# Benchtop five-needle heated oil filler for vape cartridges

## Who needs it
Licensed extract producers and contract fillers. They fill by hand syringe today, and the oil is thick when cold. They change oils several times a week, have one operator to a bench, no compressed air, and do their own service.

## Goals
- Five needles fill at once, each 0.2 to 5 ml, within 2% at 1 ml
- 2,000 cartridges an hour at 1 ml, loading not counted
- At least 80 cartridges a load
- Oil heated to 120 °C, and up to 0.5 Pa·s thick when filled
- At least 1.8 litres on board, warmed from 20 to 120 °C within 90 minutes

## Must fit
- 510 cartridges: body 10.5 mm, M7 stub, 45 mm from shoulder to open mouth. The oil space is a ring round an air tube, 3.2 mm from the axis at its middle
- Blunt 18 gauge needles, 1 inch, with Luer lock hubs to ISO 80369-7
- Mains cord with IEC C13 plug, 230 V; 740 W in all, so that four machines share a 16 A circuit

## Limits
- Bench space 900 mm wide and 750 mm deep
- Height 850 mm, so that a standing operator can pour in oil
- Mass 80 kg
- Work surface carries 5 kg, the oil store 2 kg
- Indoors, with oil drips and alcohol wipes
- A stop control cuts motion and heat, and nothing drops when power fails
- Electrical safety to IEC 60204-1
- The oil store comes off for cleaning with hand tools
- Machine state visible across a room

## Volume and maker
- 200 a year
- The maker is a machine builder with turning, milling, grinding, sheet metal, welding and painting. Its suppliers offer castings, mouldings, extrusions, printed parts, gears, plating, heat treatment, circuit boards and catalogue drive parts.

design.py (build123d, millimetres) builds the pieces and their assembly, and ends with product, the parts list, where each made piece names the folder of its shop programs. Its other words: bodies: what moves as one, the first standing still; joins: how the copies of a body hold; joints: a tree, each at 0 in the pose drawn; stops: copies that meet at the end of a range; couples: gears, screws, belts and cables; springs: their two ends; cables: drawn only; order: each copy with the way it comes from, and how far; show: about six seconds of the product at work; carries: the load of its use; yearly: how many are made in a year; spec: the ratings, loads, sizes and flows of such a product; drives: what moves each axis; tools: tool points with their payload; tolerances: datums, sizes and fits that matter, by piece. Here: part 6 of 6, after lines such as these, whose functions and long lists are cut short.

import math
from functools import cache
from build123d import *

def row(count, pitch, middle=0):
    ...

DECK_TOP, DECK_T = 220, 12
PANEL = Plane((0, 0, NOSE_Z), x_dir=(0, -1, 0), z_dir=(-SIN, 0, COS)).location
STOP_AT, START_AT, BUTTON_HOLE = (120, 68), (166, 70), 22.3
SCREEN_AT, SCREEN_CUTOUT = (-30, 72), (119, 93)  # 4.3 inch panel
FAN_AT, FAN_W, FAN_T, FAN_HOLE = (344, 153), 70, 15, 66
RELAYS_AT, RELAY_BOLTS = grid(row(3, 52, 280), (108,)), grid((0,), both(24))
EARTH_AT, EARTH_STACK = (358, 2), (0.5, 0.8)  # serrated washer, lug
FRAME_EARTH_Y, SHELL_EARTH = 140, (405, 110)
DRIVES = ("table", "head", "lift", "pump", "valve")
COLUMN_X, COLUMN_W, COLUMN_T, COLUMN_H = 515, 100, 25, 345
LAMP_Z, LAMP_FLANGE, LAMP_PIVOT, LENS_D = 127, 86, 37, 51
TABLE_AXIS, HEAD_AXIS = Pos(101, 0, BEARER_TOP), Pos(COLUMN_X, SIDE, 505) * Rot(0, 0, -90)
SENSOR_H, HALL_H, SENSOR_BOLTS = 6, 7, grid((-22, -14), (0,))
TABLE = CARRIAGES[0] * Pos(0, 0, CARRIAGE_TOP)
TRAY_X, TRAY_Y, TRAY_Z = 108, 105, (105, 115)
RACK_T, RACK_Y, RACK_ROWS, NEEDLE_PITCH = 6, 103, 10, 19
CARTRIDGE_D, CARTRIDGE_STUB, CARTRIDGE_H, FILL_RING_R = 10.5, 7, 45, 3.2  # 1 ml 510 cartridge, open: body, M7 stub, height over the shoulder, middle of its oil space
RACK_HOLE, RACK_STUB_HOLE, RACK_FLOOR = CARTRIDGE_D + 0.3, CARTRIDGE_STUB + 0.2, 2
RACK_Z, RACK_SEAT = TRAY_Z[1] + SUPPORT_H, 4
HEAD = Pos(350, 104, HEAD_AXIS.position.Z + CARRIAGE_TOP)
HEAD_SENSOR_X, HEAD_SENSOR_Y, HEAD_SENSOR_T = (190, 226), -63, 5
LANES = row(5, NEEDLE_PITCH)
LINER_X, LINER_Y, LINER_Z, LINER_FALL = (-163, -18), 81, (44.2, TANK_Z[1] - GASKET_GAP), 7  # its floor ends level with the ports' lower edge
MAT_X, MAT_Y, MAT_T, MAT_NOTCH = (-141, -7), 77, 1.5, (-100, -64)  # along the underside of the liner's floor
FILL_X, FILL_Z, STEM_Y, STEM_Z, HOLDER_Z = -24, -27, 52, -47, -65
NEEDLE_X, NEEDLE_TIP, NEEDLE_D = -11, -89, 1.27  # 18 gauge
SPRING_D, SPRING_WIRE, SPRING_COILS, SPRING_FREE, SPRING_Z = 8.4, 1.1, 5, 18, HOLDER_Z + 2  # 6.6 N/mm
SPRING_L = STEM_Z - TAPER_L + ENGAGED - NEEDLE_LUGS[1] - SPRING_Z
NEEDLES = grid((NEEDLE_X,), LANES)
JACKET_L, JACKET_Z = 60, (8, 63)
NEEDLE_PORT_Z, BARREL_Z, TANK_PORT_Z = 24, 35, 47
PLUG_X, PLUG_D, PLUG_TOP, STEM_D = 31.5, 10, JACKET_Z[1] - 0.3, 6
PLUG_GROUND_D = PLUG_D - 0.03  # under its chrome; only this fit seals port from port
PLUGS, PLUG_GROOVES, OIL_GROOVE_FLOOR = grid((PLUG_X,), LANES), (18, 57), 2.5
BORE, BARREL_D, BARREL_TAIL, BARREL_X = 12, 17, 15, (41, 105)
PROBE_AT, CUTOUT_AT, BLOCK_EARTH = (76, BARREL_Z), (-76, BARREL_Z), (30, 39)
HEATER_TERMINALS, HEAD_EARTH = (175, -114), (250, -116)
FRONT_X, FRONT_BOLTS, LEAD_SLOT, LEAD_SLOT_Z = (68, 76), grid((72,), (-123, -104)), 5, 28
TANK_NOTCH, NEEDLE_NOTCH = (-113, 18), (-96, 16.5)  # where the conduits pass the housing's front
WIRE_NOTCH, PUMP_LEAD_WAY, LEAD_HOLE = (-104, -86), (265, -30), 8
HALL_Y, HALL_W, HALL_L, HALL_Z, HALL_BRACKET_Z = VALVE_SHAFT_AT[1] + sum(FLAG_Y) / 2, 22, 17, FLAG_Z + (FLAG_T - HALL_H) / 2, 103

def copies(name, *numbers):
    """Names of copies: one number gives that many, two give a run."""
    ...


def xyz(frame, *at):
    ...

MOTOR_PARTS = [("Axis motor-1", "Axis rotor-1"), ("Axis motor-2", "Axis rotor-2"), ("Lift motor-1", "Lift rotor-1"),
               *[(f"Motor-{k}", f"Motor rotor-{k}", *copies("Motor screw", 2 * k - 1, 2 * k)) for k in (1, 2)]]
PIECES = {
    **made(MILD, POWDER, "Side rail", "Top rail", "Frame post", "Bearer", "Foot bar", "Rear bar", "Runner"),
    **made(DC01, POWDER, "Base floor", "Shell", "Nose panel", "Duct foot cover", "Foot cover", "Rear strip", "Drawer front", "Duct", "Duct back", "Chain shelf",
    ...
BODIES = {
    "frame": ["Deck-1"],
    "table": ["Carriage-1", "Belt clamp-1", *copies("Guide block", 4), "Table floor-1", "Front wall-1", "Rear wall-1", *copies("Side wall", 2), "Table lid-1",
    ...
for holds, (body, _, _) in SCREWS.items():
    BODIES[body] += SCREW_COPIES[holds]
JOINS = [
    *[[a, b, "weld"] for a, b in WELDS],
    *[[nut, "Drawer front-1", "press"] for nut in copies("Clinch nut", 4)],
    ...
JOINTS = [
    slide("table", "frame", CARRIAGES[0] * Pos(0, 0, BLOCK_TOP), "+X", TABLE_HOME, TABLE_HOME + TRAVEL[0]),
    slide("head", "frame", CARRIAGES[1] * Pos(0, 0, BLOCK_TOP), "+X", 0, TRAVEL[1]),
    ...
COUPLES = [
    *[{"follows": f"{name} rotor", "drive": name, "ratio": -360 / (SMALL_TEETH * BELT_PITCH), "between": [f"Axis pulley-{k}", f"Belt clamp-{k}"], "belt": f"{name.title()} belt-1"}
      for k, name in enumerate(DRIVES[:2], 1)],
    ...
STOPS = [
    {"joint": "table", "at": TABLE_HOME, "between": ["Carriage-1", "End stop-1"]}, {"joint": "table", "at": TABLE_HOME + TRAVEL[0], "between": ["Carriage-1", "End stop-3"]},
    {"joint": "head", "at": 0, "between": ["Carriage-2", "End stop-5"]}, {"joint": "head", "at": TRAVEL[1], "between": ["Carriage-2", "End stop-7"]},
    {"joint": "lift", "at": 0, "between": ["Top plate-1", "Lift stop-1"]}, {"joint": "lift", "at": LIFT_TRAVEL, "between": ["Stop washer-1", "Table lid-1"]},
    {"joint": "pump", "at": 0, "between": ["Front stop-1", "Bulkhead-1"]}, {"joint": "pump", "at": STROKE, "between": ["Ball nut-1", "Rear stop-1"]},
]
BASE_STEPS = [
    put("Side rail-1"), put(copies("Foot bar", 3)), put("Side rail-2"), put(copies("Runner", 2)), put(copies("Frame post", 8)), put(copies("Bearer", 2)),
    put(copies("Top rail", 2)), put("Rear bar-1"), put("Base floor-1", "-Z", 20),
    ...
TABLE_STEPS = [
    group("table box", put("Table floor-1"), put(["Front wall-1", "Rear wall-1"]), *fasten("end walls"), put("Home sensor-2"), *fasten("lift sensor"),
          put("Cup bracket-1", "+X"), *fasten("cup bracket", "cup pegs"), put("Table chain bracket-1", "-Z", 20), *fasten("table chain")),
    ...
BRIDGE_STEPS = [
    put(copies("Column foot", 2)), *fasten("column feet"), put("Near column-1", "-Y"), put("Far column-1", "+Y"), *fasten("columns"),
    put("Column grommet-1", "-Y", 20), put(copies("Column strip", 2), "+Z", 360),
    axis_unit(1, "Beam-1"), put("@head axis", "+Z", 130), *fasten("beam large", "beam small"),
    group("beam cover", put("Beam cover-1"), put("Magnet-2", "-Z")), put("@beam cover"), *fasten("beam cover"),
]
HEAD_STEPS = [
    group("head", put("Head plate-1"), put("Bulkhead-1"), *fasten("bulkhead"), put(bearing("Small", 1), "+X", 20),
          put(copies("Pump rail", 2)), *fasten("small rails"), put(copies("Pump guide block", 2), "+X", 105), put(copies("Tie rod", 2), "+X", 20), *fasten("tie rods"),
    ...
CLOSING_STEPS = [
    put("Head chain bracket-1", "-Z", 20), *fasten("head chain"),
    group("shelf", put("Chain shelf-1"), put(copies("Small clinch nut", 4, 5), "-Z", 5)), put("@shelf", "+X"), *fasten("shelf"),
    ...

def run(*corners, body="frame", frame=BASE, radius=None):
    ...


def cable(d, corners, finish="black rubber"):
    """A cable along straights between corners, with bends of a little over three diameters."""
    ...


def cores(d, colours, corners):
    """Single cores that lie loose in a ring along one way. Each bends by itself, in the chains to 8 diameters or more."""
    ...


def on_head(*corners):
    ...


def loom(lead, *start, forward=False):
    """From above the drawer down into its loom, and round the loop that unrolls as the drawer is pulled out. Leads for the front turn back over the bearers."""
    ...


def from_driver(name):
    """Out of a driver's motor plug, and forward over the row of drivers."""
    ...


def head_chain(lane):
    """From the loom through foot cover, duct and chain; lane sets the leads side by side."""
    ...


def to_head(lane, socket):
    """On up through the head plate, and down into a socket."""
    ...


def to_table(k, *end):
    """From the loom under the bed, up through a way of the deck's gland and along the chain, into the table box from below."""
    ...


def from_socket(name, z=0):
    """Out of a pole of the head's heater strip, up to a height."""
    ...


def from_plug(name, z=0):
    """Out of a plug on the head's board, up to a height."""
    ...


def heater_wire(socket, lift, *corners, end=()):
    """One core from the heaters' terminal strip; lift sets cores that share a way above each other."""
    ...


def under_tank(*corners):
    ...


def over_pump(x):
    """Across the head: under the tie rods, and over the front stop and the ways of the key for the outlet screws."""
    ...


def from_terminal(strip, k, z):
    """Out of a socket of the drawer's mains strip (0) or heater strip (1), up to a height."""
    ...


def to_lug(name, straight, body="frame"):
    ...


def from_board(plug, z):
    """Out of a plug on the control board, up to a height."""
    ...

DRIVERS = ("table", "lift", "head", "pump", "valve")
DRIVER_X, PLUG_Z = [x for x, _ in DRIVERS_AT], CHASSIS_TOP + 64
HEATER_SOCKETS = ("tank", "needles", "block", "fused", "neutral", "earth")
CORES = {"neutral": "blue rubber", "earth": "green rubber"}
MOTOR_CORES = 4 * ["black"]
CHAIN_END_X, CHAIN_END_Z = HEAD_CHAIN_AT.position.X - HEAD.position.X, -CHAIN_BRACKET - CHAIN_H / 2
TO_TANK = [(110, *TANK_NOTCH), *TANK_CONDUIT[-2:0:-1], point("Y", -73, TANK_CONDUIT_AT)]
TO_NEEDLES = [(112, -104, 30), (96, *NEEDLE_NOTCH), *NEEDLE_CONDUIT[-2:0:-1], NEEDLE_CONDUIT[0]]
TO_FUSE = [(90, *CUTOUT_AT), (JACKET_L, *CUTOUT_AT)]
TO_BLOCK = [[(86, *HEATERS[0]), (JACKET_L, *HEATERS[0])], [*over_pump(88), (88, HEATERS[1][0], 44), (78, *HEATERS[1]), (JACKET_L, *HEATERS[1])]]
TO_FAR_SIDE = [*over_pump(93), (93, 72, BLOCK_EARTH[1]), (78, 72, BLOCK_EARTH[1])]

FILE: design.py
# Supply rails
#   230 V 3.2 A: inlet (switch, 6.3 A fuse, filter) to the terminal strip; on to the power supply, and through contactor pole 1 to the three solid-state relays.
#   24 V 14.6 A: power supply to the board (2 A fuse), and through contactor pole 2 (20 A) to the five drivers (4.2 A each, 10 A in all at most).
#   5 V 0.5 A: converter on the board, for its controller.
# Loads and inputs
#   table and head motors, 3 A: drivers 1 and 3, leads in the base and the far column. Lift motor, 2 A: driver 2, four cores in the table chain.
#   pump and valve motors, 3 A: drivers 4 and 5, four cores each in the head chain, and the head's board. No motor has a brake or an encoder.
#   tank mat 0.7 A, block heaters 0.9 A, needle heater 0.2 A: relays 1, 3 and 2, five double-insulated cores in the head chain, the heater strip, and a cut-out each.
#   Drawer, frame, shell, head plate, hot block, filling block, tank housing and liner each have an earth screw or stud of their own, with a serrated washer
#   that bites through the coat; the needle heater has an earth core.
#   five home sensors and three thermistors: inputs of the board. Those of pump, valve and heaters plug into the head's board, and seven cores lead on from it.
#   both lamps, on one plug, fan, touch screen and start button: the board. The stop button breaks the contactor's coil, and so cuts drives and heaters; its second contact tells the board.
#   Every lead between drawer and frame runs in the loom. A lead is drawn to one of its terminals, and its cores fan out from there
CABLES = [
    cable(8, run((505, 212, 110), (505, 262, 110), (565, 368, 125), (565, 368, 4), (550, 255, 4), (470, 255, 4), radius=50)),  # mains cord
    cable(6, loom("mains", *from_terminal(0, 5, 136)) + run((500, -150, 150), (500, -115, 168), (500, 165, 168), (500, 165, 124)), "grey rubber"),  # terminals to inlet
    cable(5, run(*from_terminal(0, 4, 113), (380, 60, 113), (380, 60, 95)), "grey rubber"),  # mains to the power supply
    cable(3, run(*from_terminal(0, 3, 111), (319.5, EARTH_AT[1], 111)) + to_lug("drawer", 23.5), CORES["earth"]),
    cable(3, run((485, 155, 116), (485, FRAME_EARTH_Y, 116)) + to_lug("frame", 20), CORES["earth"]),
    cable(3, run((478, 155, 116), (478, 143, 116), (SHELL_EARTH[0], 143, 140)) + to_lug("shell", 15), CORES["earth"]),
    *[cable(2.5, run(*from_terminal(0, k, 107), *from_terminal(1, HEATER_SOCKETS.index(core), 107)[::-1]), CORES[core]) for k, core in enumerate(CORES, 1)],
    *[cable(2.5, run((x + 14, 87, 99), (x + 14, 87, 110), *from_terminal(1, k, 110)[::-1]), "brown rubber") for k, (x, _) in enumerate(RELAYS_AT)],  # relays to the heater strip
    cable(4, run(*from_terminal(0, 0, 149), (242, 46, 149), (242, 46, 133)), "brown rubber"),  # mains to the contactor
    *[cable(3, run((214, 46, 133), (214, 46, 146 + 3 * k), (x - 14, 87, 146 + 3 * k), (x - 14, 87, 99)), "brown rubber") for k, (x, _) in enumerate(RELAYS_AT)],
    cable(4, run((380, 40, 95), (380, 40, 149), (242, 4, 149), (242, 4, 133)), "red rubber"),  # 24 V to the contactor
    cable(4, run((214, 4, 133), (214, 4, 153), (370, -95, 153), (385, -95, PLUG_Z + 6), (DRIVER_X[4], -95, PLUG_Z + 6)), "red rubber"),  # and along the drivers
    cable(4, run((380, 100, 95), (380, 100, 135), *from_board("supply", 135)[::-1]), "red rubber"),  # 24 V to the board
    *[cable(3, run(*from_board(DRIVERS[k], 121 + 4 * k), (365, -5 + 3 * k, 121 + 4 * k), (x, -5 + 3 * k, PLUG_Z), (x, -35, PLUG_Z)), "grey rubber") for k, x in enumerate(DRIVER_X)],
    *[cable(3, run(*from_board(f"relay {k + 1}", 117), (x + 14, 129, 117), (x + 14, 129, 99)), "grey rubber") for k, (x, _) in enumerate(RELAYS_AT)],
    *[cable(4, loom(plug, *from_board(plug, z), forward=True) + run((96, -156, 194)) + run((*at, -60), (*at, -depth), frame=PANEL))
      for plug, z, at, depth in (("screen", 132, SCREEN_AT, 27), ("stop", 137, STOP_AT, 32), ("start", 142, START_AT, 28))],
    cable(3, run(*from_board("contactor", 123), (236, -20, 123), (236, -4, 123)), "blue rubber"),  # contactor coil
    cable(3, loom("fan", *from_board("fan", 125), forward=True) + run((400, -191, 170), (FAN_AT[0] + FAN_W / 2, -191, 170))),
    cable(4, loom("lamp", *from_board("lamp", 128)) + run((490, -160, 160), (490, -216, 165), (COLUMN_X + 1, -216, 165), (COLUMN_X, -216, 240),
                                                         (COLUMN_X - 7, -216, 280), (COLUMN_X - 7, -216, DECK_TOP + LAMP_Z), (COLUMN_X - 7, -238, DECK_TOP + LAMP_Z))),
    cable(4, loom("far lamp", *from_board("lamp", 133)) + run((490, -150, 150), (490, -115, 158), (490, 216, 158), (COLUMN_X + 3, 216, 158), (COLUMN_X + 3, 216, 240),
                                                             (COLUMN_X + 7, 216, 280), (COLUMN_X + 7, 216, DECK_TOP + LAMP_Z), (COLUMN_X + 7, 238, DECK_TOP + LAMP_Z))),
    cable(5, loom("table", *from_driver("table"), forward=True) + run((180, -156, 194), (180, 60, 150), (135, 60, 142), (135, 34.5, 142))),  # table motor
    cable(2.5, loom("table sensor", *from_board("table sensor", 116), forward=True)
          + run((150, -150, 194), (103.3, -60, 170), (103.3, 25.5, 170), (103.3, 25.5, 230), (141, 25.5, 228))),
    cable(5, loom("head", *from_driver("head")) + run((COLUMN_X - 3, -150, 150), (COLUMN_X - 3, -115, 165), (COLUMN_X - 3, 217, 165), (COLUMN_X - 3, 217, 240),
                                                     (COLUMN_X - 7, 217, 280), (COLUMN_X - 7, 217, 350), (COLUMN_X - 3, 217, 390), (COLUMN_X - 3, 217, 428),  # round the lamp's screw
                                                     (COLUMN_X - 3, 180, 428), (546.5, 166, 428), (546.5, 166, 457.5))),  # head motor
    cable(2, loom("head sensor", *from_board("head sensor", 116)) + head_chain(0)
          + on_head((CHAIN_END_X, -82, CHAIN_END_Z), (238, -82, CHAIN_END_Z), (235, HEAD_SENSOR_Y, -2.5), (HEAD_SENSOR_X[1], HEAD_SENSOR_Y, -2.5)), "grey rubber"),
    *cores(2, MOTOR_CORES, loom("lift", *from_driver("lift"), forward=True) + to_table(0, (13, 54, 22), (34, 10, 19), (34, -28, 19), (13, -28, 19))),
    cable(2, loom("lift sensor", *from_board("lift sensor", 116), forward=True) + to_table(1, (19, 62, 14), (43, 69, 13), (43, 50, 11), (27, 50, 11))),
    *cores(2, MOTOR_CORES, loom("pump", *from_driver("pump")) + to_head(4, from_plug("pump feed")[0])),
    *cores(2, MOTOR_CORES, loom("valve", *from_driver("valve")) + to_head(-4, from_plug("valve feed")[0])),
    *cores(2.5, ["red", "red", "red", "blue", "green"], loom("heaters", *from_terminal(1, 3, 128)) + to_head(10, from_socket("needles")[0])),
    *cores(1.4, 7 * ["black"], loom("signals", *from_board("head signals", 116)) + to_head(-9.2, from_plug("signals")[0])),
    cable(4, on_head(*from_plug("pump motor", 42), (PUMP_LEAD_WAY[0], -84, 42), (*PUMP_LEAD_WAY, 42), (*PUMP_LEAD_WAY, 82), (235, -30, 108), (191, -22, 108))),
    cable(4, on_head(*from_plug("valve motor", 44), (115, -95, 44), (92, TANK_NOTCH[0], LEAD_SLOT_Z), (37, TANK_NOTCH[0], LEAD_SLOT_Z), (37, -117, 54), (63, -117, 54), (63, -117, 67))),
    cable(3, on_head(*from_plug("valve sensor", 38), (95, NEEDLE_NOTCH[0], LEAD_SLOT_Z), (48, NEEDLE_NOTCH[0], LEAD_SLOT_Z), (48, -96, 52), (66, -94, 60), (66, -94, 141),
                     (81, HALL_Y, 141), (78, HALL_Y, HALL_Z + HALL_H))),
    cable(2.5, on_head(*from_plug("pump sensor", 36), (238, -75, 36), (238, -75, 13), (225, -56, 13), (163, -56, 13))),
    cable(2.5, on_head(*from_socket("earth", 40), (220, HEAD_EARTH[1], 40), (220, HEAD_EARTH[1], 13), (HEAD_EARTH[0] - 15, HEAD_EARTH[1], 13)), CORES["earth"]),
    heater_wire("earth", 0, *TO_FAR_SIDE, end=to_lug("block", 19, "head")),
    heater_wire("earth", -1.5, *TO_FAR_SIDE, (62, 89, BLOCK_EARTH[1]), end=to_lug("filling block", 35, "head")),
    heater_wire("earth", 3, *TO_TANK, end=to_lug("liner", 12, "head")),
    heater_wire("earth", -1.5, *TO_TANK, end=under_tank((-106, -66, -8)) + to_lug("tank", 10, "head")),
    heater_wire("tank", 0, *TO_TANK, end=under_tank((-98, -66, -6.5), (-98, -2, -6.5), (-108, -2, -6.5))),
    cable(1.4, under_tank((-108, 2, -6.5), (-95, 2, -6.5), (-95, -60, -6.5), (-108, -64, -10), (-112, -69, -MAT_T / 2), (MAT_NOTCH[0], -69, -MAT_T / 2)), "brown rubber"),  # cut-out to mat
    heater_wire("neutral", 1.5, *TO_TANK, end=under_tank((-110, -75, -11), (-110, -75, -MAT_T / 2), (MAT_NOTCH[0], -75, -MAT_T / 2))),
    *[heater_wire(socket, lift, *TO_NEEDLES) for socket, lift in (("needles", 2.1), ("neutral", 0.7), ("earth", -0.7))],
    heater_wire("block", -1.2, *TO_FUSE), heater_wire("fused", 1.2, *TO_FUSE),
    *[heater_wire(socket, lift, *corners) for corners in TO_BLOCK for socket, lift in (("fused", -1.2), ("neutral", 1.2))],
    # the thermistors' leads are sheathed pairs, insulated for mains
    cable(2, on_head(*from_plug("block probe", 40), (115, -90, 44), *over_pump(99), (99, PROBE_AT[0], 42), (85, *PROBE_AT), (JACKET_L, *PROBE_AT)), "grey rubber"),
    cable(2, on_head(*from_plug("tank probe", 36), *[(x, y, z - 3) for x, y, z in TO_TANK]) + under_tank((-100, -68, -6.5), (-101, -55, -6.5), (-108, -55, -6.5)), "grey rubber"),
    cable(1.4, on_head(*from_plug("needle probe", 33), *[(x, y, z - 2.1) for x, y, z in TO_NEEDLES]), "grey rubber"),
]

# One shot: draw 1 ml a lane, bring a row under the needles, lift until they dip in beside the air tubes, switch the valve, dose while the rack sinks, drop.
NEEDLE_AT = HEAD * Pos(NEEDLE_X, 0, NEEDLE_TIP)
ROWS = [NEEDLE_AT.position.X - TABLE.position.X + FILL_RING_R + x for x in row(RACK_ROWS, NEEDLE_PITCH)]
HALVES = [NEEDLE_AT.position.Y + y for y in row(2, len(LANES) * NEEDLE_PITCH)]
BARREL_PORT = xyz(HEAD, BARREL_X[0] - 2, 0, BARREL_Z)
ONE_ML = round(1000 / (math.pi * BORE ** 2 / 4), 1)
MOUTH_LIFT = NEEDLE_AT.position.Z - TABLE.position.Z - RACK_Z - RACK_FLOOR - CARTRIDGE_H
BEAM_ROOM = 3  # over the rear cartridges, which stand under the beam while the front rows are filled
DIP = HEAD_AXIS.position.Z - BEAM_ROOM - NEEDLE_AT.position.Z


def shot(table, head, seconds):
    return [{"move": {"table": table, "head": head, "pump": ONE_ML}, "seconds": seconds}, {"move": {"lift": MOUTH_LIFT + DIP, "valve": 90}, "seconds": 1.1},
            {"move": {"pump": 0, "lift": MOUTH_LIFT + 4}, "seconds": 2}, {"move": {"lift": 0, "valve": 0}, "seconds": 1.1}]


product = {
    "name": "Benchtop five-needle heated cartridge oil filling robot",
    "yearly": 200,
    "pieces": PIECES, "bodies": BODIES, "joins": JOINS, "joints": JOINTS, "couples": COUPLES, "stops": STOPS, "cables": CABLES,
    "springs": [{"copy": spring, "from": ["head", xyz(HEAD, *at, SPRING_Z)], "to": ["head", xyz(HEAD, *at, SPRING_Z + SPRING_L)]} for spring, at in zip(copies("Needle spring", 5), NEEDLES)],
    # From 1.2 N m running (0.25 on the lift, at 800 rpm): belts of 75 mm a turn; Tr12x3 at 30%; 1204 ball screw at 80% with its belt; 2:1 belt at 92%.
    "drives": [{"joint": name, "by": list(motor[:2]), "rated": rated, "peak": peak, "speed": speed, "brake": False}
               for name, motor, (rated, peak, speed) in zip(DRIVES, MOTOR_PARTS, ((90, 140, 150), (90, 140, 150), (155, 330, 40), (1400, 2200, 20), (2.2, 3.4, 300)))],
    "tools": [{"on": "Needle-3", "at": xyz(NEEDLE_AT), "payload_kg": 2}, {"on": "Tray-1", "at": xyz(TABLE, 0, 0, TRAY_Z[1]), "payload_kg": 5}],
    "carries": [{"on": ["Tray-1"], "newtons": 50}, {"on": ["Tank liner-1"], "newtons": 20}],
    "tolerances": {"Valve plug": {"features": [{"at": [PLUG_GROUND_D / 2, 0, TANK_PORT_Z], "size": "h5", "ra": 0.2}]},
                   "Manifold": {"features": [{"at": [*at, (BARREL_Z + TANK_PORT_Z) / 2], "d": PLUG_D, "size": "H6", "ra": 0.2} for at in PLUGS]}},
    "order": BASE_STEPS + TABLE_STEPS + BRIDGE_STEPS + HEAD_STEPS + CLOSING_STEPS,
    "show": [*shot(ROWS[6], HALVES[1], 1.4), *shot(ROWS[7], HALVES[0], 1.4), {"move": {"table": 0, "head": 0}, "seconds": 1.2}],
    "spec": {"grams": 70000, "size": [None, None, 760], "volts": 230, "watts": 740,
             "hot": {name: 120 for name in (*copies("Block heater", 2), "Needle heater-1", "Tank heater-1")},
             "flows": [{"of": "vegetable oil", "bar": 1, "in": xyz(HEAD, LINER_X[1] + 2, 0, TANK_PORT_Z), "out": BARREL_PORT, "open": {"valve": 0}, "shut": {"valve": 90}, "bore": 2},
                       {"of": "vegetable oil", "bar": 10, "in": BARREL_PORT, "out": xyz(HEAD, NEEDLE_X, 0, STEM_Z + 6), "open": {"valve": 90}, "shut": {"valve": 0}, "bore": 2}]},
}
